Our customers build glass-processing and glazing lines, and they want a six-axis robot arm to fit into their cells. On the arms they buy now, the tool's hoses swing about and catch on panes. I want us to make our own, about 1,500 a year. It ships with a small suction gripper that holds a dry 1.5 kg pane upright with a safety factor of four. Later they fit their own tools: 24 kg at the flange, tool included, centred up to 100 mm in front of it and 50 mm off its axis. Reach is 1,730 mm from the base axis to the wrist centre. If air or power fails, arm and pane stay put.

It should work all the way round its base. The forearm has to roll 180° each way and the tool flange turn 360° each way. Speed: at least 170°/s on the three big axes and 350°/s on the wrist. It should repeat within ±0.1 mm. The wrist gets into washer spray, so IP67 there and IP54 elsewhere. Keep the bare arm under 300 kg for their hoists. It runs from our existing cabinet (200 V servo amplifiers, 24 V brakes) and 5 bar air. Their stand has a 790 x 500 mm top frame with fourteen M12 threads; some bolt the foot straight down with four M16 on a 335 mm square. Their tools want a 62 mm spigot, eight M4 on a 56 mm circle, a 4 mm pin and a 50 mm open bore.

Parts and labour should come to about €12,000 without the cabinet. We have machining, gear cutting, grinding, sheet metal, welding, plastics and painting in house. Foundries, forges, hardeners and platers are close by, and we buy from the usual drive and bearing makers.

The designer's answer:

## What 24 kg asks of each axis

The load weighs 235 N. I put the flange face 100 mm from the bend axis, so the load's centre lies √(200² + 50²) = 206 mm from it. That gives 48.5 N·m, and the wrist's own weight brings it to about 51 N·m on bend. Roll also lifts the two wrist motors, 3.2 kg at 75 mm off its axis, and the arm's hump round them: about 56 N·m by estimate. Twist sees 235 × 0.05 = 12 N·m.

The links are 150 mm forward to the shoulder, 760 mm of lower arm, a 200 mm rise and 795 mm of upper arm. Reach is 150 + 760 + √(200² + 795²) = 1,730 mm. Outstretched, the load acts 1,780 mm from the shoulder: 419 N·m. The links add about 750 N·m by estimated mass, so the shoulder holds about 1,170 N·m. The elbow holds about 400.

## Keeping hoses away from the glass

| Question | Chosen | Rejected, and why |
|---|---|---|
| Tool lines | through a 50 mm passage in the roll shaft, upper arm and flange | outside: they swing, and wind up over ±180° of roll |
| Roll axis | 200 mm above the elbow axis | level with it: the elbow motor would block the passage |
| Bend and twist motors | on the upper arm, with belts down the fork's prongs | behind the elbow: two more tubes nested round the 50 mm bore, each with its own bearings |
| Shoulder | one cheek, the arm carried by the reducer's main bearings | two cheeks: another bearing, another bore in line, and no free side for the harness |
| Arm's weight | taken by the motor | a balancer: more pieces against a €12,000 aim |

The price of the belt layout is that the wrist motors' cables turn with the roll.

## Six drives from three motor sizes

At 170°/s and 4,500 rpm a ratio may not exceed 4,500 × 6 / 170 = 159. Swivel and shoulder use the same type of motor and reducer; the three wrist axes use the same type of motor. Both choices serve the cost.

| Axis | Needs, N·m | Motor × ratio × efficiency | Rated, N·m | Speed, motor rpm |
|---|---|---|---|---|
| Swivel | no weight | 11.5 × 129 × 0.85 = 1,261 | 1,225 (reducer) | 197°/s, 4,236 |
| Shoulder | 1,170 | the same | 1,225 | 190°/s, 4,085 |
| Elbow | 400 | 5.4 × 121 × 0.85 = 555 | 555 | 210°/s, 4,235 |
| Roll | 56 | 1.27 × 100 × 0.55 = 70 | 56 (hypoid set) | 366°/s, 6,100 |
| Bend | 51 | 1.27 × 81 × 0.7 = 72 | 60 (reducer) | 410°/s, 5,535 |
| Twist | 12 | 1.27 × 50 × 0.55 = 35 | 35 | 620°/s, 5,167 |

Every motor has a brake. The shoulder's gives 20 × 129 = 2,580 N·m, twice the load.

Roll's spur pair has 26 and 52 teeth. With 28 and 50 on the same centres its motor would give 62 N·m, hardly more than the 60 or so that roll needs with the vacuum units on.

## Turning corners round a hollow shaft

Roll and twist both drive a hollow shaft from a motor that lies across it. A bevel pair plus a hollow reducer takes two units. An offset hypoid set turns the corner and reduces 50 to 1 in one mesh, and its ring leaves the bore free. It costs efficiency, about 0.55 for the whole train. A shim behind each ring takes out its play.

The spur gears come before the hypoid, so their play is divided. In the twist train two meshes of 0.12 mm at a radius of 12 mm make 20 mrad, which is 0.4 mrad at the flange, or 0.02 mm at 50 mm.

Bend needs no bore, so it gets a flat strain-wave unit in the right ear. Its case turns with the wrist, which makes its 80 to 1 into 81. The twist belt crosses the bend joint, so bending also turns the twist, and the controller corrects it.

## A full turn that still has a hard stop

The turret's dog is 40 mm wide and the stop's tongue 26 mm, at a radius of 214 mm. A fixed block would cost 66 / 214 rad = 17.7° of the turn. So the block slides 37 mm each way: 20 + 13 + 4, where the last 4 mm put the stop 1° past the full turn.

In an overrun a steel tube behind the buffer folds. At an estimated 37 kN over 38 mm it takes 1,400 J, against about 1,150 J in the outstretched arm. Block and tubes are then renewed. Urethane buffers on cast lugs meet shoulder and elbow 2° past their ranges. That they stop the arm isn't shown: at 190°/s the 24 kg alone bring ½ × 24 × (1.78 × 3.32)² = 419 J to a shoulder buffer 20 mm thick. Links and motor push add to that, so the buffers have to be worked out, and enlarged if they fall short.

## Iron below the elbow, aluminium beyond

The lower arm must resist twist within a slim section. Aluminium has about 0.4 of iron's stiffness and would need a bigger box, so base, turret and lower arm are ductile iron, which is also cheap. Beyond the elbow each kilogram costs torque at the shoulder, so those castings are A356.

At 1,500 a year, sand patterns and cores suit these hollow shapes; die-casting tools would not pay back. Deep outlines such as the base drum, the turret's deck and the upper arm's sides get 1.2° of draft, and most machined faces about 3 mm of stock.

| Pieces | Material | Process |
|---|---|---|
| Base, turret, lower arm | ductile iron | sand cast, milled |
| Elbow housing, gear case, cable cover, upper arm, prong covers, wrist body | aluminium A356 | sand cast, milled |
| Roll shaft, tool flange | 42CrMo4 | turned, ground |
| Roll drive's spur gears | 42CrMo4 | hobbed, teeth induction hardened |
| Twist train's gears | 16MnCr5 | hobbed, case hardened |
| Trunnion, bend shaft and sleeve, idler pin | steel C45 | turned, ground |
| Swivel stop; crush tubes | steel C45; S235 | sawn, milled; sawn |
| Body covers and panels, ring shims | steel DC01 | laser, brake |
| Keepers, retainer, flange and pinion caps | steel C45 | laser, machined |
| Liners | acetal | turned |
| Gripper carrier, bars, adapter; roll cap, gear and motor covers | aluminium 6061 | laser, sawn, turned, milled |
| Floor plate, saddle, motor plates, clamp ring, torque arm; zero marks | steel S235 | laser, saddle bent; sawn |

Motors, reducers, hypoid sets, bearings, seals, belts, connectors and vacuum units are bought.

## Cables that roll instead of twisting

One plug with 72 contacts and earth serves the arm. The body harness makes a rolling loop round the hollow pedestal in the base, crosses the shoulder outside its hub and lies in the lower arm's channel. The wrist motors' harness rolls as a U of 330 mm in an acetal cup round the roll shaft.

Tool lines enter the passage from behind. Vacuum crosses the twist axis in a two-way rotary union, because 360° each way would wind up a hose.

## Holding the pane

Eight cups with 17 mm lips at 0.8 bar pull 8 × 227 mm² × 0.08 N/mm² = 145 N. At a friction of 0.5 that is 72 N along dry glass. They form two circuits, each with a non-return valve, a reservoir and a release valve that is closed without power.

## Assembly and service

1. Put the swivel stop in the base, lower the turret with its reducer onto the pedestal, and drive the carrier screws from below. Bolt the base to its plate.
2. Add the shoulder reducer, the shoulder and swivel motors, the lower arm, the elbow with its roll drive and the wrist motors' harness, and then the elbow motor.
3. Bolt on the upper arm. Slide the bench-built wrist into the fork and fix it with the bend sleeve from the right and the trunnion from the left.
4. Fit the wrist motors and belts, the body harness, covers and gripper.

Changing the swivel reducer means lifting the arm off its plate. The body harness changes with the robot standing; the wrist motors' harness is clipped to the roll shaft and comes out with it.

## Check against the brief

| Target | Verdict |
|---|---|
| 24 kg at full reach | to be tested: about 1,170 of 1,225 N·m bare; the vacuum units on the upper arm use up the rest. The links' moment must first be worked out from their true masses, and the upper arm lightened or the shoulder drive enlarged to leave a reserve |
| Load centre 100 and 50 mm out | bend and twist met: 51 N·m against 60, 12 against 35; roll missed: about 60 against 56 with the vacuum units on, and about 56 with them taken off, which leaves nothing over. The motor and spur pair give 70 N·m, so roll needs a hypoid set rated for as much; its size has to be settled with the maker, and the gear case may have to grow |
| Reach 1,730 mm | met |
| Speeds | met: 190°/s or more, and 366°/s or more |
| Full turn; roll 180°; flange 360° | met: ±180°, ±200°, ±455° |
| Bare arm under 300 kg | met: 268 kg |
| ±0.1 mm | to be tested |
| IP67 and IP54 | to be tested; the bend reducer's output needs a seal against spray, which isn't in the model yet |
| 1.5 kg pane, factor four | met on dry glass: 72 / 14.7 = 4.9 |
| Stays put without air or power | brakes met, at least twice the load: shoulder 2,580 N·m, elbow 1,452, roll 150, bend 122, twist 75; the pane's holding time to be tested |
| Stand, foot, tool face, cabinet, air | sizes met: plate 790 × 500 mm with fourteen M12 holes; four M16 on 335 mm; 62 mm spigot, eight M4 on 56 mm, 4 mm pin, 50 mm bore; 5 bar. Still to be asked: where the stand's threads lie, and whether the cabinet gives 17, 17, 8 and three times 2.8 A, and 3 A for the brakes |
| Hoses that don't catch on panes | missed: the tool lines run inside from the elbow to the upper arm, but the harness's loops beside the shoulder and the elbow, the tool lines' loop behind the elbow and the gripper's short hoses lie outside |
| €12,000 | not costed; shared drives, iron castings and no balancer serve it, but parts and labour must be added up before release |

Weak spots, of which I accept only the last:
- The wrist harness flexes in a tight U, so its life needs a test, and the cup more width if cores break.
- The crush tubes' force is an estimate, and even so they fall short if the motor pushes on at its peak of 3,060 N·m: 1,150 + 3,060 × 38 / 214 = 1,690 J against 1,400. They need a thicker wall, set by crushing tubes at speed in a complete stop, because it loads the dog and the base harder and tips the block up against its keeper.
- Some hoses stay outside: those in the harness's loops beside the shoulder and the elbow, a clipped loop behind the elbow, and short ones between the vacuum units on the upper arm, down to the wrist and behind the cups. Angled fittings and more clips must keep them from catching, tried beside a pane over the full travel; any guard that this calls for adds load at the shoulder.
- On this plate the controller bars the shoulder's last 30° or so, which reach below the foot.

## What holds up release

The model that follows doesn't yet have the thicker tubes, the stronger hypoid set, or the angled fittings and added clips. No arm ships before tubes, block, keeper, dog and base have passed together, because one that breaks through its stop can strike someone. The roll drive must carry the promised 24 kg, and the hoses are why we build this arm, so both hold up release too. The shoulder's reserve, the urethane buffers, the bend reducer's seal and the wrist harness's life must also be settled first.

design.py (build123d, millimetres) builds the pieces and their assembly, and ends with product, the parts list, where each made piece names the folder of its shop programs. Its other words: bodies: what moves as one, the first standing still; joins: how the copies of a body hold; joints: a tree, each at 0 in the pose drawn; stops: copies that meet at the end of a range; couples: gears, screws, belts and cables; followers: pushed along until they touch; order: each copy with the way it comes from, and how far; show: about six seconds of the product at work; stands: false if it is held, hung or bolted down; mounted: what a wall, door or bench holds; pushed: stays until it is moved on; carries: the load of its use; yearly: how many are made in a year; spec: the ratings, loads, sizes and flows of such a product; drives: what moves each axis; tools: tool points with their payload; unit: two parts of one bought reducer or screw; harnesses: wires and cables with their ends, holds and runs, cut to length; tolerances: datums, sizes and fits that matter, by piece. Part 1 of 5:

FILE: design.py
"""Six-axis hollow-arm handling robot, 24 kg payload and 1730 mm reach, with a suction gripper for glass.

Each link has a frame of its own: x forward, y to the motor side, z up, with the lower arm upright and the upper arm level.
"""
import math
from functools import cache
from typing import NamedTuple

from build123d import *


# ---------------------------------------------------------------- outlines and machined features
# A way is the direction in which a face looks. On it, (u, v) are the two other coordinates in their usual order.
# An outline runs anticlockwise round circles (u, v, radius); a negative radius is a hollow curve.
WAYS = {"+Z": Plane.XY, "-Z": Plane((0, 0, 0), (-1, 0, 0), (0, 0, -1)), "-Y": Plane.XZ, "+Y": Plane((0, 0, 0), (-1, 0, 0), (0, 1, 0)),
        "+X": Plane.YZ, "-X": Plane((0, 0, 0), (0, -1, 0), (-1, 0, 0))}
PITCH = {3: 0.5, 4: 0.7, 5: 0.8, 6: 1, 8: 1.25, 10: 1.5, 12: 1.75, 16: 2}  # ISO 261
CLEARANCE = {3: 3.4, 4: 4.5, 5: 5.5, 6: 6.6, 8: 9, 10: 11, 12: 13.5, 16: 18}
SPOT_FACE = {3: 6.5, 4: 8, 5: 10, 6: 11, 8: 15, 10: 18, 12: 20, 16: 32}
CAP_HEAD = {3: (5.5, 2.5), 4: (7, 3), 5: (8.5, 4), 6: (10, 5), 8: (13, 6), 10: (16, 8), 12: (18, 10), 16: (24, 14)}  # ISO 4762: head, key
BUTTON_HEAD = {3: (5.7, 2), 4: (7.6, 2.5), 5: (9.5, 3), 6: (10.5, 4), 12: (21, 8)}  # ISO 7380: head, key
CAPTIVE_WASHER = {("washer", 4): (15, 1.2), ("washer", 6): (18, 2), ("small washer", 8): (15, 1.6)}  # diameter, thickness


def sign(way):
    return 1 if way[0] == "+" else -1


def opposite(way):
    return "+-"[sign(way) > 0] + way[1]


def hand(way):
    """-1 where u runs to the left for someone who looks at that face."""
    return -1 if way in ("-Z", "+Y", "-X") else 1


def polar(radius, angle, at=(0, 0)):
    return at[0] + radius * math.cos(math.radians(angle)), at[1] + radius * math.sin(math.radians(angle))


def ring(d, count, first=0, at=(0, 0)):
    return [polar(d / 2, first + k * 360 / count, at) for k in range(count)]


def grid(us, vs):
    return [(u, v) for u in us for v in vs]


def oblong(u0, u1, v0, v1, r):
    return [(u0 + r, v0 + r, r), (u1 - r, v0 + r, r), (u1 - r, v1 - r, r), (u0 + r, v1 - r, r)]


def inset(outline, by):
    return [(u, v, r - by) for u, v, r in outline]


def rounded(corners):
    """The outline of a polygon whose corners (u, v, radius) are rounded."""
    outline = []
    for a, (u, v, r), b in zip(corners[-1:] + corners, corners, corners[1:] + corners):
        before, after = math.atan2(v - a[1], u - a[0]), math.atan2(b[1] - v, b[0] - u)
        turn = (after - before + math.pi) % math.tau - math.pi
        r = math.copysign(r, turn)
        outline.append((*polar(r / math.cos(turn / 2), math.degrees(before + turn / 2) + 90, (u, v)), r))
    return outline


def arcs(outline):
    """Start, middle and end of each arc of an outline; straight lines join them."""
    normals = [math.degrees(math.atan2(b[1] - a[1], b[0] - a[0]) + math.asin((a[2] - b[2]) / math.dist(a[:2], b[:2]))) - 90
               for a, b in zip(outline, outline[1:] + outline)]
    found = []
    for (u, v, r), start, end in zip(outline, normals[-1:] + normals, normals):
        sweep = (end - start) % 360 if r > 0 else -((start - end) % 360)
        found.append([polar(r, start + sweep * share, (u, v)) for share in (0, 0.5, 1)])
    return found


class Facing(NamedTuple):
    """An open face at level, milled right across within the bounds (u0, u1, v0, v1)."""
    name: str
    way: str
    level: float
    bounds: tuple
    stock: float = 3


class Pocket(NamedTuple):
    """A pocket whose floor lies at level."""
    name: str
    way: str
    level: float
    outline: list
    depth: float


class Seat(NamedTuple):
    """A round recess whose mouth lies at level. One that fits has a lead-in; spigot is the diameter left standing."""
    name: str
    way: str
    level: float
    at: tuple
    d: float
    depth: float
    fit: bool = True
    spigot: float = 0


class Groove(NamedTuple):
    """An O-ring's groove of that mean radius in a face."""
    name: str
    way: str
    level: float
    at: tuple
    radius: float
    width: float = 3
    depth: float = 1.5


class Holes(NamedTuple):
    """Holes whose mouths lie at level: "drill", "sink" (flat bottom), "ream" or "tap". They are repeated at each of places."""
    name: str
    way: str
    level: float
    spots: list
    d: float
    depth: float
    kind: str = "drill"
    places: tuple = (Location(),)

    @property
    def drill(self):
        """Diameter and depth of the drilled hole."""
        if self.kind == "tap":
            return self.d - PITCH[self.d], self.depth + 2 * PITCH[self.d]
        return (self.d - 0.2, self.depth + 1) if self.kind == "ream" else (self.d, self.depth)


class Screws(NamedTuple):
    """A set of like screws on a link: their heads bear at level and look that way; the thread starts grip further in."""
    link: str
    way: str
    level: float
    spots: list
    size: int
    length: int
    grip: float
    head: str = "cap"
    places: tuple = (Location(),)


def passing(name, sink=0, behind=False):
    """Clearance holes for a set of screws, with spot faces or counterbores sink deep; behind: drilled from the joint face."""
    s = SCREWS[name]
    way, level = (opposite(s.way), s.level - sign(s.way) * s.grip) if behind else (s.way, s.level)
    sunk = [Holes(name, s.way, s.level + sign(s.way) * sink, s.spots, SPOT_FACE[s.size], sink, "sink")] if sink else []
    return sunk + [Holes(name, way, level, s.spots, CLEARANCE[s.size], s.grip + 0.5)]


def tapping(name, through=0):
    """Tapped holes for a set of screws: blind, or through a wall of that thickness."""
    s = SCREWS[name]
    depth = (through or s.length - s.grip) + 2 * PITCH[s.size]
    return Holes(name, s.way, s.level - sign(s.way) * s.grip, s.spots, s.size, depth, "tap", s.places)


# ---------------------------------------------------------------- axes
SHOULDER = (150, 505)  # axis 2, forward of axis 1 and above the foot
LOWER_ARM = 760
RISE = 200  # axis 4 above axis 3
UPPER_ARM = 795
FLANGE_FACE = 100
POSE = {"swivel": -13, "shoulder": -37, "elbow": -41, "roll": 0, "bend": 86, "twist": -68}  # each against the link before it
RANGE = {"swivel": (-180, 180), "shoulder": (-105, 155), "elbow": (-86, 160),
         "roll": (-200, 200), "bend": (-150, 150), "twist": (-455, 455)}
DRAFT = 1.2
STOCK = 3
SWEEP_ROOM = 4  # between an as-cast face and what it passes over
LEAD_IN = 0.5
PLAY = 0.04  # off a spigot that slips into its seat
TIGHT = 0.02  # on a shaft or a large ring that is pressed in
FIRM = 0.008  # on the seats of miniature bearings, k5 and N7
WIDE_PLAY = 0.12  # off a pilot of over 100, whose seat is milled
NIP = 0.2  # gap under a cap or ring, so that its screws clamp the bearing
PAIR_NIP = 0.4  # the same over a pair of bearings, which by ISO 492 may be 0.24 under width
WARM_FIT = 0.9995  # a large ring's seat in aluminium, as a share of the ring; it lets go when warm, so a keeper clamps the ring
DOWEL_SLOT = (4 + PLAY, 0.5)  # width and travel of a slot in which a dowel only clocks a piece
END_PLAY = 0.15  # of a shaft between two pressed bearings
RUBBER_GRIP = 0.2  # on the diameter of a seal or grommet
O_RING_CORD, O_RING_ROOM, O_RING_WIDTH = 2, 1.6, 2.6  # squeezed by 20 %, in a recess that it fills to 75 %


# ---------------------------------------------------------------- motors and reducers
class Motor(NamedTuple):
    side: float
    corner: float  # diameter over the flange's corners
    flange: float
    stator: float  # lengths from the flange face to the end of each section
    brake: float
    length: float
    cap: float  # diameter of the encoder's cap
    pilot: float
    bolts: float
    screw: int
    shaft: float


class Cycloid(NamedTuple):
    flange: float
    thick: float
    body: float
    back: float  # from the flange's seat to the motor end
    front: float  # and to the output face
    carrier: float
    case_bolts: float
    case_screw: int
    out_bolts: float
    out_screw: int


class Hypoid(NamedTuple):
    """A high-ratio set: a pinion with one right-hand thread, and a ring with face teeth. Places along the pinion count from the ring's middle."""
    offset: float
    crest: float  # radius and depth of the thread
    depth: float
    thread: tuple  # where it starts, bears and ends
    toe: float  # radii of the ring's teeth
    heel: float
    back: float  # from the pinion's axis to the ring's back
    web: float

    @property
    def lead(self):
        return math.tau * self.offset / (HYPOID_RATIO + self.thread[1] / (self.crest - self.depth / 2))


MAIN_MOTOR = Motor(130, 164, 12, 96, 134, 175, 90, 110, 145, 8, 19)
ELBOW_MOTOR = MAIN_MOTOR._replace(stator=81, brake=119, length=160)
WRIST_MOTOR = Motor(60, 79, 6, 66, 96, 118, 50, 50, 70, 5, 14)
MAIN_REDUCER = Cycloid(222, 22, 186, 36, 42, 160, 204, 10, 130, 12)  # frame 125
ELBOW_REDUCER = Cycloid(183, 15, 152, 32, 34, 130, 168, 8, 102, 10)  # frame 60
MOTOR_WALL = 24  # between a reducer and its motor's flange
CRANKS = (30, 150, 270)
SWIVEL_RATIO, SHOULDER_RATIO, ELBOW_RATIO = 129, 129, 121
BEND_RATIO, HYPOID_RATIO = 80, 50
HYPOID_FLANK, HYPOID_PLAY, TIP_ROOM = 30, 0.02, 0.2  # pressure angle, play on each flank, room over each tip


def clusters(reducer, at=(0, 0)):
    """A carrier's screws: four between each two crankshafts. By friction they pass five times the reducer's rated torque."""
    return [polar(reducer.out_bolts / 2, crank + 60 + step, at) for crank in CRANKS for step in (-33, -11, 11, 33)]


# ---------------------------------------------------------------- floor plate and base
PLATE_T, STAND_THREAD = 20, 15  # the plate is screwed onto the frame of a stand
PLATE = oblong(-410, 380, -250, 250, 5)
PLATE_HOLES = grid((-385, -298, -150, 0, 150, 355), (-225, 225)) + grid((-385, 355), (0,))
FOOT, FOOT_T, ANCHORS, DATUM = 375, 25, 335, 200
FOOT_OUTLINE = rounded([(*polar(math.hypot(u, v), math.degrees(math.atan2(v, u)) + turn), r) for turn in (-90, 0, 90) for u, v, r in (
    (FOOT / 2, -FOOT / 2, 20), (FOOT / 2, -70, 40), (DATUM, -33, 20), (DATUM, 33, 20), (FOOT / 2, 70, 40))] + [(-FOOT / 2, FOOT / 2, 20)])
FOOT_PINS = grid((-130, 130), (170,))
DRUM_R, DRUM_TOP, DRUM_WALL, DRUM_FLOOR = 194, 165, 12, 24
PEDESTAL_R, PEDESTAL_TOP, PEDESTAL_ROOF = 92, 160, 28
PEDESTAL_FOOT, PEDESTAL_WAIST, PEDESTAL_WALL = 122, 120, 13  # below its waist it flares, and leads the arm's moment out toward the feet
GREASE_FITTING = PEDESTAL_TOP - PEDESTAL_ROOF + 1  # a line from the panel fills reducer 1 from below
BOX_REAR, BOX_W, BOX_TOP = -313, 292, 142
UPSTAND, UPSTAND_TOP = oblong(-312, -257, -76, 126, 9), 204
UPSTAND_X = -284.5
PANEL_T, SHEET = 3, 2
PANEL_FACE = BOX_REAR - PANEL_T
MAIN_SOCKET, MAIN_INSERT = (78, 70), oblong(-21, 21, -37.5, 37.5, 3)
SOCKET_HOLES = grid((-18, 18), (-46, 46))
BASE_AIR, BASE_USER, BASE_GREASE = (4, 105), (-2, 55), (-116, 118)
EARTH_X, EARTH_AT, GREASE_WAY = -300, (120, 35), (0, 55)
SPARE_COVER = oblong(-85, -23, 78, 122, 3)
BATTERY_COVER = rounded([(-129, 22, 3), (-28, 22, 3), (-28, 72, 3), (-94, 72, 4), (-94, 105, 3), (-129, 105, 3)])
BATTERY_AT = (-78, 47)
BOARD_AT, BOARD_Z, BOARD_SIZE, BOARD_HOLES = (UPSTAND_X, 58), 150, (30, 96, 1.6), grid((0,), (-42, 42))
# The turret's dog pushes a block along a trough until a buffer meets its end, 1 degree past each end of a full turn.
# An overrun folds the steel tube behind that buffer: at about 37 kN it takes up 1400 J, where the outstretched arm brings 1150 J, but 1690 J if the motor pushes on: the wall has yet to be made thicker. Block and tubes are then renewed.
STOP_X, STOP_FLOOR, STOP_MOUTH, STOP_TOP = -214, 115, 143, 165
STOP_FOOT, STOP_TONGUE, STOP_TRAVEL, STOP_BUFFER, STOP_PLAY = (35, 58), (24, 26), 37, 6, 0.3
CRUSH_TUBE, CRUSH_SOCKET, CRUSH_STROKE = (16, 20, 66), 10, 38  # bore, outside and length
CRUSH_AT, CRUSH_START = (0, (STOP_FLOOR + STOP_MOUTH) / 2), STOP_FOOT[1] / 2 - CRUSH_SOCKET
TROUGH_SIDE, TROUGH_END = STOP_FOOT[0] / 2 + STOP_PLAY, CRUSH_START + CRUSH_TUBE[2] + STOP_BUFFER + STOP_TRAVEL
TROUGH, TROUGH_BEAM = oblong(STOP_X - TROUGH_SIDE, STOP_X + TROUGH_SIDE, -TROUGH_END, TROUGH_END, 7.5), STOP_FLOOR - 13  # it lies in a beam across the box
KEEPER_REAR, KEEPER_END, KEEPER_T = -252, 138, 8
KEEPER = oblong(KEEPER_REAR, -194, -KEEPER_END, KEEPER_END, 8)

# ---------------------------------------------------------------- turret
RIM_R, RIM_LOW, RIM_TOP, RIM_HOLES = 229, 168, 187, 428
DOG, DOG_LOW = oblong(200, 225, -20, 20, 3), STOP_MOUTH + KEEPER_T + SWEEP_ROOM
DOME_R, DOME_TOP, DECK_TOP, DECK_WALL = 200, 222, 292, 11
VAULT = 209  # ceiling of the harness loop
TRAY_SIDE, TRAY_LOW = -252, UPSTAND_TOP + SHEET + 3 + SWEEP_ROOM  # the tray passes over the heads of the lid screws
DECK = rounded([(-130, TRAY_SIDE - 2, 16), (120, TRAY_SIDE - 2, 16), (140, -135, 40), (194, -62, 130), (194, 62, 130), (142, 135, 20),
                (-182, 135, 40), (-227, 52, 170), (-227, -48, 170), (-172, -152, 100)])
SWIVEL_SEAT = PEDESTAL_TOP + MAIN_REDUCER.front
SWIVEL_MOTOR = SWIVEL_SEAT + MAIN_REDUCER.back + MOTOR_WALL
CHEEK_R, CHEEK_OUT, CHEEK_IN = 130, -107, -86
CHEEK = [(-75, 225, 10), (145, 225, 10), (*SHOULDER, CHEEK_R - 1), (-72, 290, 10)]
SHOULDER_SEAT = -76
SHOULDER_FACE = SHOULDER_SEAT - MAIN_REDUCER.front
SHOULDER_MOTOR = SHOULDER_SEAT + MAIN_REDUCER.back + MOTOR_WALL
BREAST = [(DECK_TOP - 6, (157, 189, 139)), (470, (268, 274, 262))]  # the front wall: height, and x at its right edge, middle and left edge
TRAY_COVER = rounded([(-127, TRAY_SIDE, 12), (-8, TRAY_SIDE, 3), (-92, -180, 40), (-97, 8, 6), (-144, 55, 2),
                      (-67, 132, 2), (-180, 132, 38), (-224, 51, 168), (-224, -47, 168), (-169, -151, 100)])
MARK_PAD_TURN, MARK_PAD_R = Rot(0, 0, 156), 227  # a pad on the rear wall carries the swivel's zero mark
TURRET_MARK = MARK_PAD_TURN * Pos(MARK_PAD_R, 0, RIM_TOP) * Rot(0, 90 - DRAFT, 0) * Pos(-26, 0, 0)
HOOD_AT, HOOD_TURN, HOOD_W, HOOD = (-111, 88), -45, 80, [(-8, 0), (7, 0), (7, 23), (24, 40)]
SIDE_COVER = rounded([(-116, 214, 4), (106, 214, 4), (106, 300, 10), (45, 316, 20), (0, 292, 20), (-116, 292, 4)])

# ---------------------------------------------------------------- lower arm
ARM_ROWS = [(15, -92, 92, -172, -114), (95, -90, 86, -184, -117), (175, -88, 70, -220, -132), (255, -86, 55, -251, -147), (335, -85, 50, -256, -150),
            (415, -85, 49, -256, -150), (495, -84, 50, -254, -149), (575, -79, 53, -224, -141), (655, -70, 57, -180, -121), (735, -62, 62, -144, -104)]  # z, x0, x1, y0, y1
LOW_HUB_R, LOW_HUB_OUT, LOW_HUB_IN = 115, -175, -110
TOP_HUB_R, TOP_HUB_OUT, TOP_HUB_IN = 80, -148, -101
CHANNEL_X = (-64, 31)
CHANNEL_FLOOR = -222
CHANNEL = rounded([(-300, 60, 12), (-157, 60, 14), (CHANNEL_FLOOR, 240, 150), (CHANNEL_FLOOR, 535, 150), (-133, 730, 14), (-300, 730, 12)])
# Behind the shallow harness channel the arm is a closed box from hub to hub, with walls of 11, which carries the swivel's torque
CELL_ROWS = [(118, -72, 62, -166, -135), (175, -73, 54, -187, -143), (255, -74, 43, -208, -158), (335, -74, 39, -211, -161), (415, -74, 38, -211, -161),
             (495, -73, 39, -210, -160), (575, -68, 42, -192, -152), (640, -60, 45, -163, -136)]
CORE_HOLES, CORE_HOLE_D = [(-8, -160, 128), (-8, -162, 615)], 22  # they bear the ends of the box's core, and the lower one drains it
ARM_WINDOWS, ARM_WINDOW_D = grid((-14,), (302, 458)), 70
ARM_TAPS = [(18, 385), (-42, 385)]
ARM_BOSSES = grid((40, -72), (292, 402))
ARM_COVER_Y, ARM_COVER = -252, oblong(-76, 42, 248, 543, 10)
ARM_CLIP_Y = CHANNEL_FLOOR - 4
SUMP_D, SUMP = 44, 8  # grease rooms behind the carriers
ELBOW_AT = (0, LOWER_ARM)
ARM_PAD_Y, ARM_RIB = -124, oblong(-12, 12, 128, 212, 8)
ANVIL_X, ANVIL_Z = (-68, 60), (643, 715)  # the elbow's buffers meet its two sides

# ---------------------------------------------------------------- stops of shoulder and elbow: urethane buffers on cast lugs, which take the blow squarely
OVERRUN = 2
BUFFERS, BUFFER_PLATE = {"Shoulder buffer": (50, 45, 20), "Elbow buffer": (40, 25, 15)}, 3


def buffer_seat(name, arm, x, y, z, lean=0):
    """The seat of a buffer that meets the lower arm's side at (x, y, z) when the arm stands at arm."""
    return arm * Pos(x, y, z) * Rot(0, lean - math.copysign(90, x), 0) * Pos(0, 0, -BUFFERS[name][2])


def buffer_spots(name):
    return ring(BUFFERS[name][0] - 18, 2)


SHOULDER_STOPS = tuple(buffer_seat("Shoulder buffer", Pos(SHOULDER[0], 0, SHOULDER[1]) * Rot(0, end + math.copysign(OVERRUN, end), 0), x, -165, 165, lean)
                       for end, x, lean in zip(RANGE["shoulder"], (-88.5, 72.5), (1.5, -13)))
ELBOW_STOPS = tuple(buffer_seat("Elbow buffer", Rot(0, end + math.copysign(OVERRUN, end), 0), x, TOP_HUB_IN - BUFFERS["Elbow buffer"][1] / 2, -lever)
                    for end, x, lever in zip(RANGE["elbow"], ANVIL_X[::-1], (95, 80)))
SHOULDER_LUG, ELBOW_LUG_Y = oblong(-29, 29, -40, 0, 3), (-48, -128)

# ---------------------------------------------------------------- mastering: at each axis's zero a gauge pin passes through two reamed holes
GAUGE, WRIST_GAUGE = 6, 4
SWIVEL_GAUGE, SHOULDER_GAUGE, ROLL_GAUGE, BEND_GAUGE = (-173, 137), (0, 143), (0, -70), (0, -51)
TWIST_GAUGE = (75, 0)  # a fork gauge joins this pin to the tool flange's

# ---------------------------------------------------------------- elbow housing and roll drive
ELBOW_SEAT = -77
ELBOW_FACE = ELBOW_SEAT - ELBOW_REDUCER.front
ELBOW_MOTOR_Y = ELBOW_SEAT + ELBOW_REDUCER.back + MOTOR_WALL
ROLL_AT = (0, RISE)
WEB = [(-7, -5, 100), (7, -5, 100), (268, 138, 20), (175, 170, 15), (122, 122, -30)]
WEB_Y = (-62, 35)
LUG_REAR, LUG_Y = -118, -50
MARK_ANGLE, ELBOW_MARK_Y, MARK_LUG_T, MARK, MARK_HOLES = 250, -38, 22, (25, 40, 10), 22  # the two blocks guard the mouths of the elbow's gauge holes
ELBOW_MARK, ARM_MARK = (polar(139, MARK_ANGLE, centre) for centre in ((0, 0), ELBOW_AT))
BARREL_R, BARREL_REAR, BARREL_FRONT = 85, 152, 290
CHAMBER = (170, 266)  # room for the wrist motors' cable loop
CABLE_BOX, CABLE_BOX_Y = oblong(153, 289, 118, 282, 26), -148
CABLE_DOME, CABLE_DOME_H = oblong(167, 275, 125, 275, 34), 47
ENTRY_AT, ENTRY_TURN, SNOUT, SNOUT_H = (200, 166), 225, oblong(-5, 50, -21, 21, 9), 32  # the conduit leaves its last clip through a snout on the cover
ENTRY_BLOCK, ENTRY_BLOCK_H, ENTRY_BORE = oblong(32, 44, -15, 15, 4.5), 22, 17  # a slit rubber block closes the snout round it
USER_PLATE, USER_PLATE_Y = rounded([(116, -2, 6), (152, -2, 6), (218, 62, 6), (218, 100, 6), (116, 100, 6)]), 38
ELBOW_USER, ELBOW_AIR = (170, 64), (143, 26)
ROLL_DRIVE = (110, RISE)
CASE_REAR, CASE_SIDE, CASE_X, CASE_Z, MOTOR_COVER_T = 78, -92, (69, 151), (128, 260), 10
ROLL_MOTOR_Y = CASE_SIDE - MOTOR_COVER_T
PASSAGE = 50
ROLL_BEARING = (90, 130, 16)
CASE_PILOT, CASE_PILOT_X = 124, 155
TAIL_BEARING, TAIL_BEARING_X = (70, 90, 10), CASE_PILOT_X - NIP
TAIL_KEEPER, FORK_KEEPER = (84, 107), (60, 85)  # bore and outside of the rings that clamp two outer rings
RING_KEEPER_T, FORK_KEEPER_T = 3, 2  # the twist belt passes over the fork's
ROLL_BEARING_FRONT = BARREL_FRONT + 2  # it stands proud and centres the cap
ROLL_BEARING_X = ROLL_BEARING_FRONT - ROLL_BEARING[2]
ROLL_SEAL, TAIL_SEAL = (100, 120, 7), (55, 65, 6)
CHAMBER_SEAL, CHAMBER_SEAL_X, SEAL_BOSS_X = (70, 85, 7), 172.5, 175  # it keeps the roll gears' grease out of the cable chamber
ROLL_CAP_T = 11
GEAR_CASE_O_RING = 67  # mean radius
# The roll motor drives a spur pair, and that the hypoid, whose ratio divides the pair's play
SPUR_MODULE, BACKLASH, ROLL_TEETH, ROLL_GEAR_W = 1, 0.06, (26, 52), 8
RING_BORE, RING_SHIM_T, RING_SPOTS = 55, 0.3, ring(62.5, 12, 15)  # of both hypoid rings; the shim is chosen to take the play out of the mesh
RING_DOWELS = RING_SPOTS[::6]  # a ring is centred by its bore, so they bear in radial slots
RING_SCREWS = [spot for spot in RING_SPOTS if spot not in RING_DOWELS]
ROLL_STEP = 133  # the shaft's shoulder for its ring
ROLL_SET = Hypoid(SPUR_MODULE * sum(ROLL_TEETH) / 2, 10, 2.4, (23, 26, 44), 43, 53, ROLL_STEP - RING_SHIM_T - ROLL_DRIVE[0], 7.7)
ROLL_PINION = (ROLL_DRIVE[0], RISE - ROLL_SET.offset)
THRUST_BEARING, THRUST_Y, RETAINER_T, RETAINER_SPOTS = (17, 40, 12), -52, 4, grid((-24.5, 24.5), (-6, 6))  # a pair, back to back
RETAINER_Y = THRUST_Y - 2 * THRUST_BEARING[2]
ROLL_GEAR_BORE, ROLL_GEAR_FLAT, ROLL_GEAR_HUB = 14, 6, 7
SPUR_ROOM, MOTOR_COVER_PINS = oblong(79, 141, 133, 250, 22), grid((74, 146), (190,))
CABLE_WAY, CABLE_WAY_D, COIL_FLAT, CLIP_SPACER = (0, 37), 12, -32.5, (5.3, 12, 10)  # the spacer holds the turning end of the loop out by the liner
ROLL_LEAD, ELBOW_LEAD, LEAD_HOLE, BOX_WALL = (-122, 152), (100, 52), 16, 157
LINER_D, LINER_X, LINER_WALL, LINER_FLOOR = 118, (SEAL_BOSS_X + 1.5, ROLL_BEARING_X - 0.5), 3, 2  # the smooth cup in which the loop rolls
LINER_KEY = [(0, RISE + 51, 4), (0, RISE + 76, 4)]  # a rib that keeps the cup from turning
LOOP_X, LOOP_R = (LINER_X[0] + LINER_FLOOR + 4.7, 260), 51  # where the two legs of the loop lie

# ---------------------------------------------------------------- upper arm
HUB_REAR, HUB_FRONT, HUB_R = 303, 322, 80
HUB_PILOT, HUB_BOLTS, HUB_FACE_D, GUTTER_X = 57, 72, 88, 330
HUB_PIN = (0, -HUB_BOLTS / 2)
HUB_SPOTS = [polar(HUB_BOLTS / 2, 90 + side * 36 * k) for k in (1, 2, 3, 4) for side in (-1, 1)]  # a ring of ten, less the cable way and the dowel
SIDE = [(325, -4, 20), (540, -316, -300), (UPPER_ARM, 0, 59), (500, -179, 300), (352, 101, 20), (325, 72, 20)]
RIGHT_FACE, LEFT_FACE, RIGHT_COVER_T, LEFT_COVER_T, COVER_WALL = -78, 82, 8.5, 13.5, 3.5
RIGHT_FLOOR, LEFT_FLOOR, SIDE_RIM = -71, 74, 13
FORK_GAP, FORK_ROOT = 131, 591
BAY = [(326, 48, 8), (574, 48, 8), (574, 95, 8), (505, 103, 10), (354, 103, 10), (326, 74, 8)]
COVER_SPOTS = [(312, 25), (335, -17), (440, -13), (545, -9), (650, -25), (745, -43), (UPPER_ARM + 50, -14), (UPPER_ARM + 12, 50),
               (705, 73), (610, 95), (515, 113), (430, 114), (329, 95)]
WRIST_AT = (UPPER_ARM, 0)
BELT_PITCH, BELT_W, PULLEY_TEETH, BEND_BELT, TWIST_BELT = 3, 9, 30, 711, 900  # HTD 3M
PULLEY_BORE, PULLEY_FLAT, PULLEY_SEAT, PULLEY_MID, PULLEY_L = 10, 4, 11, 11.8, 17.6
MOTOR_Z, MOTOR_COLLAR, MOTOR_PLATE_T = 75, 8.5, 5
BEND_SPAN, TWIST_SPAN = ((length - BELT_PITCH * PULLEY_TEETH) / 2 for length in (BEND_BELT, TWIST_BELT))
BEND_MOTOR, TWIST_MOTOR = ((UPPER_ARM - math.sqrt(span**2 - MOTOR_Z**2), MOTOR_Z) for span in (BEND_SPAN, TWIST_SPAN))
BEND_MOTOR_Y, TWIST_MOTOR_Y = -57, 65.5
BEND_PULLEY_Y, TWIST_PULLEY_Y = BEND_MOTOR_Y - MOTOR_COLLAR, TWIST_MOTOR_Y + MOTOR_COLLAR
PLATE_SLOTS = grid((-51, 51), (-11, 11))
MOTOR_PLATE = [(-51, -11, 8), (-26, -22, 8), (26, -22, 8), (51, -11, 8), (51, 11, 8), (26, 22, 8), (-26, 22, 8), (-51, 11, 8)]
SADDLE_Z = 124
FORK_BOSSES, FORK_BOSS_Z = grid((632,), (-60, 60)), 101

# ---------------------------------------------------------------- wrist
WRIST_W, EAR_R, EAR_GAP = 128, 56, 50
HEAD_REAR, HEAD_FRONT, HEAD_SQUARE, CAP_EARS, CAP_FRONT, CAP_D = 38, 82, 108, 88, 93, 115
FLANGE_D, FLANGE_SPIGOT, FLANGE_SHOULDER, TOOL_BOLTS = 100, 62, 95, 56
BEND_FACE, BEND_HUB, BEND_SEAT, BEND_BACK, BEND_CASE, BEND_BODY = -65, -51, -47, -31, 85, 70  # flat strain wave unit, size 25
BEND_SPOTS = [polar(26, 166 + side * (55 + 27.5 * k)) for side in (-1, 1) for k in range(5)]  # clear of the belt
SLEEVE_D, SLEEVE_FLANGE, SLEEVE_SEAT, SLEEVE_FACE, SLEEVE_END = 32, 62, -70, -72, -50  # it centres the reducer in the prong and carries the bend shaft
INPUT_BEARING, STUB_BEARING, INPUT_SEAL = (10, 26, 8), (8, 16, 5), (14, 26, 6)
# The wave generator thrusts both ways, so the input bearing lies between the sleeve's shoulder and a circlip DIN 472 26 x 1.2
CIRCLIP_Y, CIRCLIP_GROOVE, CIRCLIP_SLOT = BEND_PULLEY_Y + INPUT_BEARING[2], 27.2, 1.3
CIRCLIP_T, CIRCLIP_W, CIRCLIP_LUG, CIRCLIP_HOLE, CIRCLIP_GAP = 1.2, 2.8, 4.7, 2, 5.3
FLANGE_BEARING, FORK_BEARING, SHAFT_BEARING, IDLER_BEARING = (70, 100, 13), (50, 65, 7), (10, 26, 8), (10, 26, 8)
NOSE_BEARING, NOSE_BEARING_Y = (7, 19, 6), 41  # the twist shaft's gear runs between this and the shaft bearing, 26 apart
PINION_BEARING, STEADY_BEARING, PINION_Y = (10, 30, 9), (10, 26, 8), 40  # a pair back to back in the right ear takes the thrust, a third steadies the left end
PINION_CAP_Y, PINION_CAP_T, LOCKNUT = -PINION_Y - 2 * PINION_BEARING[2], 6, (10, 18, 4)  # KM 0
FLANGE_BEARING_FRONT = HEAD_FRONT + 2  # it stands proud and centres the cap
FLANGE_BEARING_X, CAP_REAR = FLANGE_BEARING_FRONT - FLANGE_BEARING[2], HEAD_FRONT + NIP
WRIST_O_RING = 55  # mean radius
FLANGE_SEAL, TUBE_SEAL = (100, 110, 5), (55, 65, 6)
SPUR_TEETH, IDLER_TEETH, SPUR_W, SPUR_Y, TRAIN_ANGLE = 24, 39, 6, 49, 32
IDLER_AT, PINION_AT = (polar(k * SPUR_MODULE * (SPUR_TEETH + IDLER_TEETH) / 2, TRAIN_ANGLE) for k in (1, 2))
TWIST_SET = Hypoid(PINION_AT[1], 8, 2, (16, 20, 35), 36, 44, FLANGE_BEARING_X - RING_SHIM_T - PINION_AT[0], 4.7)
PINION_CAP_SPOTS = ring(42, 2, 135, PINION_AT)
PINION_CAP = [circle for spot in PINION_CAP_SPOTS for circle in ((*spot, 6), (*PINION_AT, 17.5))]
GEAR_FLOOR, GEAR_COVER_Y, TRUNNION_Y = 48, 56, 58
FORK_SEAL = (50, 58, 4)  # its lip looks outward and runs on the trunnion, so that no water reaches the fork bearing and the belt room
FORK_BEARING_Y = FORK_GAP / 2 + FORK_SEAL[2] + LEAD_IN
FORK_KEEPER_Y = FORK_BEARING_Y + FORK_BEARING[2]
SHAFT_BEARING_Y, TRUNNION_LIP = LEFT_FLOOR - SHAFT_BEARING[2], 4
IDLER_STEM, IDLER_HUB, RING_LAND = 8, 30, 13  # diameters of the pin's stem, the gear's hub, and the faces that bear on an inner ring of 10
GEAR_COVER, GEAR_COVER_PINS = [(0, 0, 54), (66, -43, 10), (66, 43, 10)], grid((-30,), (-33, 33))

# ---------------------------------------------------------------- gripper and vacuum units
CARRIER_X, CARRIER_T, CARRIER_L = 138, 8, 280
FRAME_L, FRAME_W, BAR_W, BAR_H = 390, 240, 20, 25
CUPS = grid((-62, 62), (-66, -22, 22, 66))
MANIFOLDS = grid((0,), (-112, 112))
TORQUE_ARM, TORQUE_ARM_T, FORK_SLOT = oblong(-12, 12, -7, 54, 3), 4, 10.12  # over the flats of 10 on the union's stem
SADDLE_X, SADDLE_T = (373, 540), 4
SADDLE = [(101.5, 24), (101.5, SADDLE_Z + SADDLE_T), (-92.5, SADDLE_Z + SADDLE_T), (-92.5, -20)]  # its outside
UNIT_X, UNIT_L, UNIT_W, UNIT_H, UNIT_HOLES, UNIT_FOOT = 472, 124, 76, 67, (-45, 45), 8
LEFT_UNIT_Z, RIGHT_UNIT_Z, GENERATOR_Y, VALVE_Y = 67, 22, 54, -38

# ---------------------------------------------------------------- harness clips: link, way and level of the face, the bundle's (u, v), the way to the screw
CLIP_BAND, CLIP_W = 1.5, 15
CLIP_SIZES = {"Harness clip": 23, "Vault clip": 23, "Conduit clip": 19, "Lead clip": 9, "Coil clip": 9, "Wall clip": 9}
CLINCH_NUT, NUT_CLIPS = 5, ("Vault clip", "Wall clip")  # these are screwed from the other side of their wall


def clip_reach(name):
    return CLIP_SIZES[name] / 2 + 10


CLIPS = {
    "Harness clip": [("base", "+Z", DRUM_FLOOR, polar(155, 150), 330)],
    "Vault clip": [("turret", "-Z", VAULT, polar(165, 150), 330)],
    "Coil clip": [("upper arm", "-Y", COIL_FLAT - CLIP_SPACER[2], (LOOP_X[1], 0), 195)],
    "Wall clip": [("elbow", "+X", CHAMBER[0] + 1, (-114, 235), 90)],
    "Conduit clip": [("turret", "-Y", -201, (84, 292), 160), ("lower arm", "-Y", ARM_CLIP_Y, (-10, 246), 180), ("lower arm", "-Y", ARM_CLIP_Y, (-10, 530), 180),
                     ("elbow", "-Y", CABLE_BOX_Y, ENTRY_AT, ENTRY_TURN + 90)],
    "Lead clip": [("elbow", "-X", LUG_REAR, (LUG_Y + clip_reach("Lead clip"), 72), 180),  # along the lug, so that the lines pass flat by the lower arm
                  ("upper arm", "-Z", 26, (560, 0), 90), ("upper arm", "+X", FORK_ROOT + 8, (14, 72), 180)],
}


def clip_screw(name, k):
    link, way, level, spot, angle = CLIPS[name][k]
    return Screws(link, way, level + sign(way) * 2 * CLIP_BAND, [polar(clip_reach(name), angle, spot)], 5, 10, 2 * CLIP_BAND)


def about(at, spots):
    return [(at[0] + u, at[1] + v, *rest) for u, v, *rest in spots]


# ---------------------------------------------------------------- screws
# Cap screws are of class 12.9, and every screw is set with thread locker, which also seals those that end in grease.
# The cast covers, the gear and motor covers, the bend sleeve and the trunnion lie on a film of liquid gasket, which is not drawn
SCREWS = {
    "Anchor bolt": Screws("base", "+Z", FOOT_T + 1, grid((-ANCHORS / 2, ANCHORS / 2), (-ANCHORS / 2, ANCHORS / 2)), 16, 45, FOOT_T + 1),
    "Stand screw": Screws("base", "+Z", 0, PLATE_HOLES, 12, PLATE_T + STAND_THREAD, PLATE_T, "button"),
    "Keeper screw": Screws("base", "+Z", STOP_MOUTH + KEEPER_T, grid((-241,), (-110, -60, -20, 20, 60, 110)), 8, 25, KEEPER_T),
    "Swivel carrier screw": Screws("base", "-Z", PEDESTAL_TOP - 27, clusters(MAIN_REDUCER), 12, 45, 27),
    "Panel screw": Screws("base", "-X", PANEL_FACE, grid((-137, -10, 137), (13, 134)), 5, 12, PANEL_T),
    "Socket screw": Screws("base", "-X", PANEL_FACE - 4, about(MAIN_SOCKET, SOCKET_HOLES), 4, 12, 4 + PANEL_T),
    "Base user screw": Screws("base", "-X", PANEL_FACE - 3, ring(41, 4, 45, BASE_USER), 3, 6, 3),
    "Spare cover screw": Screws("base", "-X", PANEL_FACE - SHEET, grid((-79, -29), (84, 116)), 3, 6, SHEET, "button"),
    "Battery cover screw": Screws("base", "-X", PANEL_FACE - SHEET, [(-34, 28), (-34, 66), (-123, 28), (-101, 99)], 3, 6, SHEET, "button"),
    "Battery screw": Screws("base", "-X", PANEL_FACE - SHEET, ring(44, 2, 0, BATTERY_AT), 3, 8, SHEET, "button"),
    "Board screw": Screws("base", "+Z", BOARD_Z + BOARD_SIZE[2], about(BOARD_AT, BOARD_HOLES), 3, 8, BOARD_SIZE[2]),
    "Lid screw": Screws("base", "+Z", UPSTAND_TOP + SHEET, grid((UPSTAND_X - 15, UPSTAND_X + 15), (-68, 118)), 5, 10, SHEET, "button"),
    "Earth screw": Screws("base", "-X", EARTH_X - 1, [EARTH_AT], 5, 10, 1),
    "Base clip screw": clip_screw("Harness clip", 0),
    "Swivel case screw": Screws("turret", "-Z", SWIVEL_SEAT - MAIN_REDUCER.thick, ring(MAIN_REDUCER.case_bolts, 12, 15), 10, 40, MAIN_REDUCER.thick),
    "Swivel motor screw": Screws("turret", "+Z", SWIVEL_MOTOR + MAIN_MOTOR.flange, ring(MAIN_MOTOR.bolts, 4), 8, 25, MAIN_MOTOR.flange),
    "Shoulder case screw": Screws("turret", "-Y", SHOULDER_SEAT - MAIN_REDUCER.thick, ring(MAIN_REDUCER.case_bolts, 12, 15, SHOULDER), 10, 40,
                                  MAIN_REDUCER.thick),
    "Shoulder motor screw": Screws("turret", "+Y", SHOULDER_MOTOR + MAIN_MOTOR.flange, ring(MAIN_MOTOR.bolts, 4, 45, SHOULDER), 8, 25, MAIN_MOTOR.flange),
    "Tray cover screw": Screws("turret", "+Z", DECK_TOP + PANEL_T, [(-45, -244), (-121, -243), (-164, -146), (-213, -38), (-211, 48), (-170, 122)], 5, 12,
                               PANEL_T, "button"),
    "Side cover screw": Screws("turret", "-Y", TRAY_SIDE - SHEET, grid((-108, -15, 98), (221, 283)), 5, 10, SHEET, "button"),
    "Vault clip screw": clip_screw("Vault clip", 0)._replace(way="+Z", level=DOME_TOP, length=25, grip=DOME_TOP - VAULT),
    "Tray clip screw": clip_screw("Conduit clip", 0),
    "Shoulder buffer screw": Screws("turret", "+Z", BUFFER_PLATE, buffer_spots("Shoulder buffer"), 5, 12, BUFFER_PLATE, "button", SHOULDER_STOPS),
    "Turret mark screw": Screws("turret", "+Z", 4, ring(MARK_HOLES, 2, 90), 5, 12, 4, "cap", (TURRET_MARK,)),
    "Turret earth screw": Screws("turret", "+Z", SWIVEL_MOTOR + 1, [polar(77, 225)], 5, 10, 1),
    "Shoulder carrier screw": Screws("lower arm", "-Y", SHOULDER_FACE - 27, clusters(MAIN_REDUCER), 12, 45, 27),
    "Elbow carrier screw": Screws("lower arm", "-Y", ELBOW_FACE - 18, clusters(ELBOW_REDUCER, ELBOW_AT), 10, 35, 18),
    "Arm cover screw": Screws("lower arm", "-Y", ARM_COVER_Y - SHEET, grid((-66, 32), (270, 480)) + grid((-52, 18), (528,)), 5, 10, SHEET, "button"),
    "Low clip screw": clip_screw("Conduit clip", 1),
    "Top clip screw": clip_screw("Conduit clip", 2),
    "Arm earth screw": Screws("lower arm", "-Y", ARM_CLIP_Y, [(-47, 246)], 5, 10, 1),
    "Arm mark screw": Screws("lower arm", "+Y", TOP_HUB_IN + 4, ring(MARK_HOLES, 2, 90, ARM_MARK), 5, 12, 4),
    "Elbow mark screw": Screws("elbow", "+Y", ELBOW_MARK_Y + 4, ring(MARK_HOLES, 2, MARK_ANGLE + 90, ELBOW_MARK), 5, 12, 4),
    "Elbow case screw": Screws("elbow", "-Y", ELBOW_SEAT - ELBOW_REDUCER.thick, ring(ELBOW_REDUCER.case_bolts, 12, 15), 8, 30, ELBOW_REDUCER.thick),
    "Elbow buffer screw": Screws("elbow", "+Z", BUFFER_PLATE, buffer_spots("Elbow buffer"), 5, 12, BUFFER_PLATE, "button", ELBOW_STOPS),
    "Elbow earth screw": Screws("elbow", "-Y", CABLE_BOX_Y - 1, [(250, 250)], 5, 10, 1),
    "Elbow motor screw": Screws("elbow", "+Y", ELBOW_MOTOR_Y + ELBOW_MOTOR.flange, ring(ELBOW_MOTOR.bolts, 4, 45), 8, 25, ELBOW_MOTOR.flange),
    "Roll cap screw": Screws("elbow", "+X", BARREL_FRONT + 5.5, ring(152, 8, 22.5, ROLL_AT), 5, 16, 5.5),
    "Gear case screw": Screws("elbow", "-X", BARREL_REAR - 15, [polar(76, a, ROLL_AT) for a in range(-110, 111, 44)], 5, 25, 15),
    "Tail keeper screw": Screws("elbow", "-X", TAIL_BEARING_X - RING_KEEPER_T, ring(99, 6, 30, ROLL_AT), 4, 12, RING_KEEPER_T + NIP),
    "Retainer screw": Screws("elbow", "-Y", RETAINER_Y - RETAINER_T, about(ROLL_PINION, RETAINER_SPOTS), 4, 12, RETAINER_T + PAIR_NIP, "button"),
    "Motor cover screw": Screws("elbow", "-Y", ROLL_MOTOR_Y, grid((76, 144), (136.5, 251.5)), 5, 20, MOTOR_COVER_T),
    "Roll motor screw": Screws("elbow", "-Y", ROLL_MOTOR_Y - WRIST_MOTOR.flange, ring(WRIST_MOTOR.bolts, 4, 45, ROLL_DRIVE), 5, 16, WRIST_MOTOR.flange),
    "Liner screw": Screws("elbow", "-X", CASE_REAR - 3, ring(79, 4, 45, ROLL_AT), 3, 8, 3, "button"),
    "Cable cover screw": Screws("elbow", "-Y", CABLE_BOX_Y - 5, grid((161.5, 280.5), (165, 250)), 4, 12, 5),
    "Box clip screw": clip_screw("Conduit clip", 3),
    "Wall clip screw": clip_screw("Wall clip", 0)._replace(way="-X", level=BOX_WALL, length=25, grip=CHAMBER[0] + 1 - BOX_WALL),
    "Lug clip screw": clip_screw("Lead clip", 0),
    "User plate screw": Screws("elbow", "+Y", USER_PLATE_Y + PANEL_T, [(123, 5), (211, 66), (211, 93), (123, 93)], 4, 10, PANEL_T, "button"),
    "Elbow user screw": Screws("elbow", "+Y", USER_PLATE_Y + PANEL_T + 3, ring(41, 4, 45, ELBOW_USER), 3, 6, 3),
    "Clamp ring screw": Screws("upper arm", "-X", ROLL_BEARING_X - 5, ring(80, 10, 108), 5, 12, 5 + NIP),
    # Eight at 14 kN each, centred on the axis: 125 MPa under their washers, and the joint stays shut to 1900 N m; the elbow's peak torque puts 800 N m on it.
    "Hub screw": Screws("upper arm", "+X", HUB_FRONT, HUB_SPOTS, 8, 30, HUB_FRONT - HUB_REAR, "small washer"),
    "Roll ring screw": Screws("upper arm", "-X", ROLL_STEP - RING_SHIM_T - ROLL_SET.web, RING_SCREWS, 4, 16, ROLL_SET.web + RING_SHIM_T),
    "Coil clip screw": clip_screw("Coil clip", 0)._replace(length=20, grip=2 * CLIP_BAND + CLIP_SPACER[2]),
    "Bay earth screw": Screws("upper arm", "-Y", BEND_MOTOR_Y - 1, [(338, 70)], 5, 10, 1),
    "Bend motor screw": Screws("upper arm", "+Y", BEND_MOTOR_Y + WRIST_MOTOR.flange, ring(WRIST_MOTOR.bolts, 4, 45, BEND_MOTOR), 5, 12, WRIST_MOTOR.flange),
    "Twist motor screw": Screws("upper arm", "-Y", TWIST_MOTOR_Y - WRIST_MOTOR.flange, ring(WRIST_MOTOR.bolts, 4, 45, TWIST_MOTOR), 5, 12, WRIST_MOTOR.flange),
    "Bend plate screw": Screws("upper arm", "-Y", BEND_MOTOR_Y - MOTOR_PLATE_T, about(BEND_MOTOR, PLATE_SLOTS), 4, 12, MOTOR_PLATE_T),
    "Twist plate screw": Screws("upper arm", "+Y", TWIST_MOTOR_Y + MOTOR_PLATE_T, about(TWIST_MOTOR, PLATE_SLOTS), 4, 12, MOTOR_PLATE_T),
    "Bend output screw": Screws("upper arm", "-Y", SLEEVE_FACE, about(WRIST_AT, BEND_SPOTS), 5, 16, BEND_FACE - SLEEVE_FACE),
    "Fork keeper screw": Screws("upper arm", "+Y", FORK_KEEPER_Y + FORK_KEEPER_T, ring(76, 4, 30, WRIST_AT), 4, 10, FORK_KEEPER_T + NIP, "button"),
    "Right cover screw": Screws("upper arm", "-Y", RIGHT_FACE - 4, COVER_SPOTS, 4, 10, 4),
    "Left cover screw": Screws("upper arm", "+Y", LEFT_FACE + 9, COVER_SPOTS, 4, 16, 9),
    "Keel clip screw": clip_screw("Lead clip", 1),
    "Fork clip screw": clip_screw("Lead clip", 2),
    "Saddle screw": Screws("upper arm", "+Z", SADDLE_Z + SADDLE_T, grid((383, 400), (-51, 51)), 5, 12, SADDLE_T, "button"),
    "Top unit screw": Screws("upper arm", "+Z", SADDLE_Z + SADDLE_T + UNIT_FOOT, about((UNIT_X, 0), grid(UNIT_HOLES, (GENERATOR_Y, VALVE_Y))), 4, 12,
                             UNIT_FOOT),
    "Left unit screw": Screws("upper arm", "+Y", SADDLE[0][0] + UNIT_FOOT, about((UNIT_X, LEFT_UNIT_Z), grid(UNIT_HOLES, (0,))), 4, 12, UNIT_FOOT),
    "Right unit screw": Screws("upper arm", "-Y", SADDLE[-1][0] - UNIT_FOOT, about((UNIT_X, RIGHT_UNIT_Z), grid(UNIT_HOLES, (0,))), 4, 12, UNIT_FOOT),
    "Bend case screw": Screws("wrist", "-Y", BEND_SEAT - 13, ring(78, 12, 15), 3, 20, 13),
    "Gear cover screw": Screws("wrist", "+Y", GEAR_COVER_Y + 3.5, [(-46, 0), (-5, -46), (-5, 46), (58, -42), (62, 14), (31, 47)], 4, 10, 3.5),
    "Pinion cap screw": Screws("wrist", "-Y", PINION_CAP_Y - 3.5, PINION_CAP_SPOTS, 4, 12, 3.5 + PAIR_NIP, "button"),
    "Trunnion screw": Screws("wrist", "+Y", WRIST_W / 2 + 5.5, ring(39, 4, TRAIN_ANGLE + 45), 4, 12, 5.5),
    "Flange cap screw": Screws("wrist", "+X", CAP_EARS, grid((-46, 46), (-46, 46)), 5, 16, CAP_EARS - HEAD_FRONT),
    "Torque arm screw": Screws("wrist", "-X", HEAD_REAR - TORQUE_ARM_T, grid((-6, 6), (48,)), 3, 10, TORQUE_ARM_T),
    "Ring gear screw": Screws("flange", "-X", FLANGE_BEARING_X - RING_SHIM_T - TWIST_SET.web, RING_SCREWS, 4, 12, TWIST_SET.web + RING_SHIM_T + NIP),
    "Tool screw": Screws("flange", "+X", FLANGE_FACE + 6, ring(TOOL_BOLTS, 8, 22.5), 4, 12, 6),
    "Adapter screw": Screws("flange", "+X", CARRIER_X + CARRIER_T, ring(77, 4, 45), 5, 16, CARRIER_T),
    "Carrier screw": Screws("flange", "-X", CARRIER_X, grid(((BAR_W - FRAME_W) / 2, (FRAME_W - BAR_W) / 2), (-125, 125)), 5, 16, CARRIER_T),
    "Front bar screw": Screws("flange", "+Z", FRAME_L / 2 - 7, grid((CARRIER_X + CARRIER_T + BAR_H / 2,), ((BAR_W - FRAME_W) / 2, (FRAME_W - BAR_W) / 2)), 6,
                              25, BAR_W - 7),
    "Rear bar screw": Screws("flange", "-Z", 7 - FRAME_L / 2, grid((CARRIER_X + CARRIER_T + BAR_H / 2,), ((BAR_W - FRAME_W) / 2, (FRAME_W - BAR_W) / 2)), 6, 25,
                             BAR_W - 7),
    "Manifold screw": Screws("flange", "-X", CARRIER_X - 4, [spot for at in MANIFOLDS for spot in ring(40, 2, 0, at)], 4, 10, 4),
    "Swivel gear screw": Screws("swivel rotor", "-Z", SWIVEL_MOTOR - 29, [(0, 0)], 6, 20, 9),
    "Shoulder gear screw": Screws("shoulder rotor", "-Y", SHOULDER_MOTOR - 29, [SHOULDER], 6, 20, 9),
    "Elbow gear screw": Screws("elbow rotor", "-Y", ELBOW_MOTOR_Y - 29, [(0, 0)], 6, 20, 9),
    "Roll gear screw": Screws("roll pinion", "-Y", RETAINER_Y - ROLL_GEAR_HUB, [ROLL_PINION], 6, 12, 0.5, "washer"),
    "Roll rotor screw": Screws("roll rotor", "+Y", ROLL_MOTOR_Y + MOTOR_COLLAR + PULLEY_SEAT, [ROLL_DRIVE], 4, 8, 0.5, "washer"),

    "Bend rotor screw": Screws("bend rotor", "-Y", BEND_PULLEY_Y - PULLEY_SEAT, [BEND_MOTOR], 4, 8, 0.5, "washer"),
    "Twist rotor screw": Screws("twist rotor", "+Y", TWIST_PULLEY_Y + PULLEY_SEAT, [TWIST_MOTOR], 4, 8, 0.5, "washer"),
    "Bend shaft screw": Screws("bend input", "-Y", BEND_PULLEY_Y - PULLEY_SEAT, [(0, 0)], 4, 40, 34.5, "washer"),
    "Twist shaft screw": Screws("twist input", "+Y", TWIST_PULLEY_Y + PULLEY_SEAT, [(0, 0)], 4, 8, 0.5, "washer"),
    "Turret grease plug": Screws("turret", "+Z", SWIVEL_MOTOR, [polar(77, 45)], 10, 8, 0, "plug"),
    "Cheek grease plug": Screws("turret", "+Y", SHOULDER_MOTOR, [polar(77, 90, SHOULDER)], 10, 8, 0, "plug"),
    "Low hub grease plug": Screws("lower arm", "-Y", SHOULDER_FACE - 27, [(0, 0)], 10, 8, 0, "plug"),
    "Top hub grease plug": Screws("lower arm", "-Y", ELBOW_FACE - 18, [ELBOW_AT], 10, 8, 0, "plug"),
    "Elbow grease plug": Screws("elbow", "-X", -103, [(-32, -12)], 10, 8, 0, "plug"),
    "Roll grease plug": Screws("elbow", "+Z", RISE + 74, [(120, 0)], 10, 8, 0, "plug"),
    "Roll filler plug": Screws("elbow", "+Y", 74, [(120, RISE)], 10, 8, 0, "plug"),
    "Wrist grease plug": Screws("wrist", "+Z", WRIST_W / 2 - 3.5, [(62, 0)], 6, 6, 0, "plug"),
    "Wrist filler plug": Screws("wrist", "-Z", 3.5 - WRIST_W / 2, [(62, 0)], 6, 6, 0, "plug"),
}


# ---------------------------------------------------------------- features
def at(way, level, spot=(0, 0), turn=0):
    """The place on a face, with z along its way and x at the angle turn from u."""
    return WAYS[way].location * Pos(hand(way) * spot[0], spot[1], sign(way) * level) * Rot(0, 0, turn if hand(way) > 0 else 180 - turn)


def upright(way, level, spot=(0, 0)):
    """The place on a face, with z along its way and y along v."""
    return at(way, level, spot, 0 if hand(way) > 0 else 180)


def figure(outline):
    """The sketch face inside an outline."""
    if len(outline) == 1:
        return Face(Wire.make_circle(outline[0][2], Plane((*outline[0][:2], 0))))
    lines, found = [], arcs(outline)
    for (start, middle, end), following in zip(found, found[1:] + found):
        if math.dist(start, middle) > 1e-5:
            lines.append(Edge.make_three_point_arc(start, middle, end))
        if math.dist(end, following[0]) > 1e-5:
            lines.append(Edge.make_line(end, following[0]))
    return Face(Wire(lines))


def prism(way, level, outline, height, draft=0, edge=0):
    """An outline extruded from level, with draft, its far edge rounded."""
    with BuildPart() as part:
        with BuildSketch():
            add(figure([(hand(way) * u, v, r) for u, v, r in outline][::hand(way)]))
        extrude(amount=height, dir=(0, 0, 1), taper=draft)
        if edge:
            fillet(part.faces().sort_by(Axis.Z)[-1].edges(), edge)
    return part.solid().transform_shape(Matrix(upright(way, level).wrapped.Transformation()))


def parted(axis, parting, outline, low, high, edge=0):
    """An outline drafted both ways from a mould's parting."""
    return [prism("+" + axis, parting, outline, high - parting, DRAFT, edge), prism("-" + axis, parting, outline, parting - low, DRAFT, edge)]


def spun(axis, profile, centre=(0, 0)):
    """A half section of (radius, place along the axis) or (radius, place, corner radius), revolved."""
    corners = [(*corner, 0)[:3] for corner in profile]
    with BuildPart() as part:
        with BuildSketch(Plane.XZ):
            add(figure(rounded(corners)))
        revolve(axis=Axis.Z)
    return part.solid().transform_shape(Matrix(upright("+" + axis, 0, centre).wrapped.Transformation()))


def rod(axis, d, start, end, centre=(0, 0)):
    return upright("+" + axis, min(start, end), centre) * Solid.make_cylinder(d / 2, abs(end - start))


def brick(x0, x1, y0, y1, z0, z1):
    return Solid.make_box(x1 - x0, y1 - y0, z1 - z0, Plane((x0, y0, z0)))


def chamfered(profile):
    """A turned half section in which a third number chamfers that corner."""
    points = []
    for before, (r, h, *size), after in zip(profile[-1:] + profile, profile, profile[1:] + profile):
        for other in (before, after) if size else ():
            share = size[0] / math.dist((r, h), other[:2])
            points.append((r + (other[0] - r) * share, h + (other[1] - h) * share))
        points += [] if size else [(r, h)]
    return points


def strip(line, thickness, radius):
    """The section of bent sheet that lies to the left of line, with that inside radius."""
    left = [(b[0] - a[0]) * (c[1] - b[1]) > (b[1] - a[1]) * (c[0] - b[0]) for a, b, c in zip(line, line[1:], line[2:])]
    circles = rounded([(*line[0], 0), *[(*corner, radius + thickness * outside) for corner, outside in zip(line[1:], left)], (*line[-1], 0)])
    ends = [(*polar(thickness, math.degrees(math.atan2(b[1] - a[1], b[0] - a[0])) + 90, end), 0)
            for a, b, end in ((*line[-2:], line[-1]), (*line[:2], line[0]))]
    return [*circles, ends[0], *[(u, v, thickness - r) for u, v, r in circles[-2:0:-1]], ends[1]]


def cut(*solids):
    add(list(solids), mode=Mode.SUBTRACT)


def blend(solids, radius):
    """Adds solids and rounds the inside corners that they make."""
    add(solids)
    fillet(edges(Select.NEW), radius)


def removed(feature):
    """The solids that a machined feature takes away."""
    f = feature
    if isinstance(f, Facing):
        return [prism(f.way, f.level, oblong(*f.bounds, 0), f.stock + 1)]
    if isinstance(f, Pocket):
        return [prism(f.way, f.level, f.outline, f.depth + 1)]
    if isinstance(f, Groove):
        return [upright(f.way, f.level, f.at) * spun("Z", oblong(f.radius - f.width / 2, f.radius + f.width / 2, -f.depth, 0, 0))]
    r = f.d / 2
    if isinstance(f, Seat):
        mouth = [(r, -LEAD_IN), (r + LEAD_IN, 0)] if f.fit and not f.spigot else [(r, 0)]
        middle = [(f.spigot / 2 - LEAD_IN, 0), (f.spigot / 2, -LEAD_IN)] if f.spigot else [(0, 0)]
        return [upright(f.way, f.level, f.at) * spun("Z", [(f.spigot / 2, -f.depth), (r, -f.depth), *mouth, *middle])]
    core, deep = f.drill
    step = [(core / 2, -f.depth), (r, -f.depth)] if core < f.d else []
    tool = spun("Z", [(0, -deep - (0 if f.kind == "sink" else 0.3 * core)), (core / 2, -deep), *step, (r, 1), (0, 1)])
    return [place * upright(f.way, f.level, spot) * tool for place in f.places for spot in f.spots]


def machine(features):
    """Faces, pockets and seats one by one, then all spot faces, then all holes."""
    for feature in features:
        if not isinstance(feature, Holes):
            cut(*removed(feature))
    for kinds in (("sink",), ("drill",), ("ream", "tap")):
        if tools := [tool for f in features if isinstance(f, Holes) and f.kind in kinds for tool in removed(f)]:
            cut(*tools)


def grease_port(name, depth, sink=0):
    s = SCREWS[name]
    return passing(name, sink)[:-1] + [Holes(name, s.way, s.level, s.spots, s.size - PITCH[s.size], depth), tapping(name, s.size)]


def earth_point(name, sink):
    """A tapped hole in a bare spot face."""
    hole = tapping(name)
    return [Holes(name, hole.way, hole.level + sign(hole.way) * sink, hole.spots, SPOT_FACE[8], sink, "sink"), hole]


def o_ring_recess(way, level, centre, pilot):
    return Seat("O-ring recess", way, level, centre, pilot + 2 * O_RING_WIDTH, O_RING_ROOM, False)


def dowel_slot(spot, datum=(0, 0)):
    """The outline of a slot that points at the datum."""
    wide, travel = DOWEL_SLOT
    return [(*centre, wide / 2) for centre in ring(travel, 2, math.degrees(math.atan2(spot[1] - datum[1], spot[0] - datum[0])), spot)]


def cover_slot(way, level, pins, depth=7):
    """The slot in a cover's joint face for its second dowel; the first lies in a reamed hole."""
    return Pocket("dowel slot", way, level - sign(way) * depth, dowel_slot(pins[1], pins[0]), depth)


def flat_piece(outline, thickness, screws=(), openings=(), features=()):
    """A piece cut from sheet, with clearance holes for the named screws."""
    with BuildPart() as part:
        with BuildSketch():
            add(figure(outline))
            for name in screws:
                with Locations(*SCREWS[name].spots):
                    Circle(CLEARANCE[SCREWS[name].size] / 2, mode=Mode.SUBTRACT)
            for opening in openings:
                add(figure(opening), mode=Mode.SUBTRACT)
        extrude(amount=thickness, dir=(0, 0, 1))
        machine(features)
    return part.part


def sheet_taps(thickness, *names):
    return [tapping(name, thickness)._replace(way="+Z", level=thickness) for name in names]
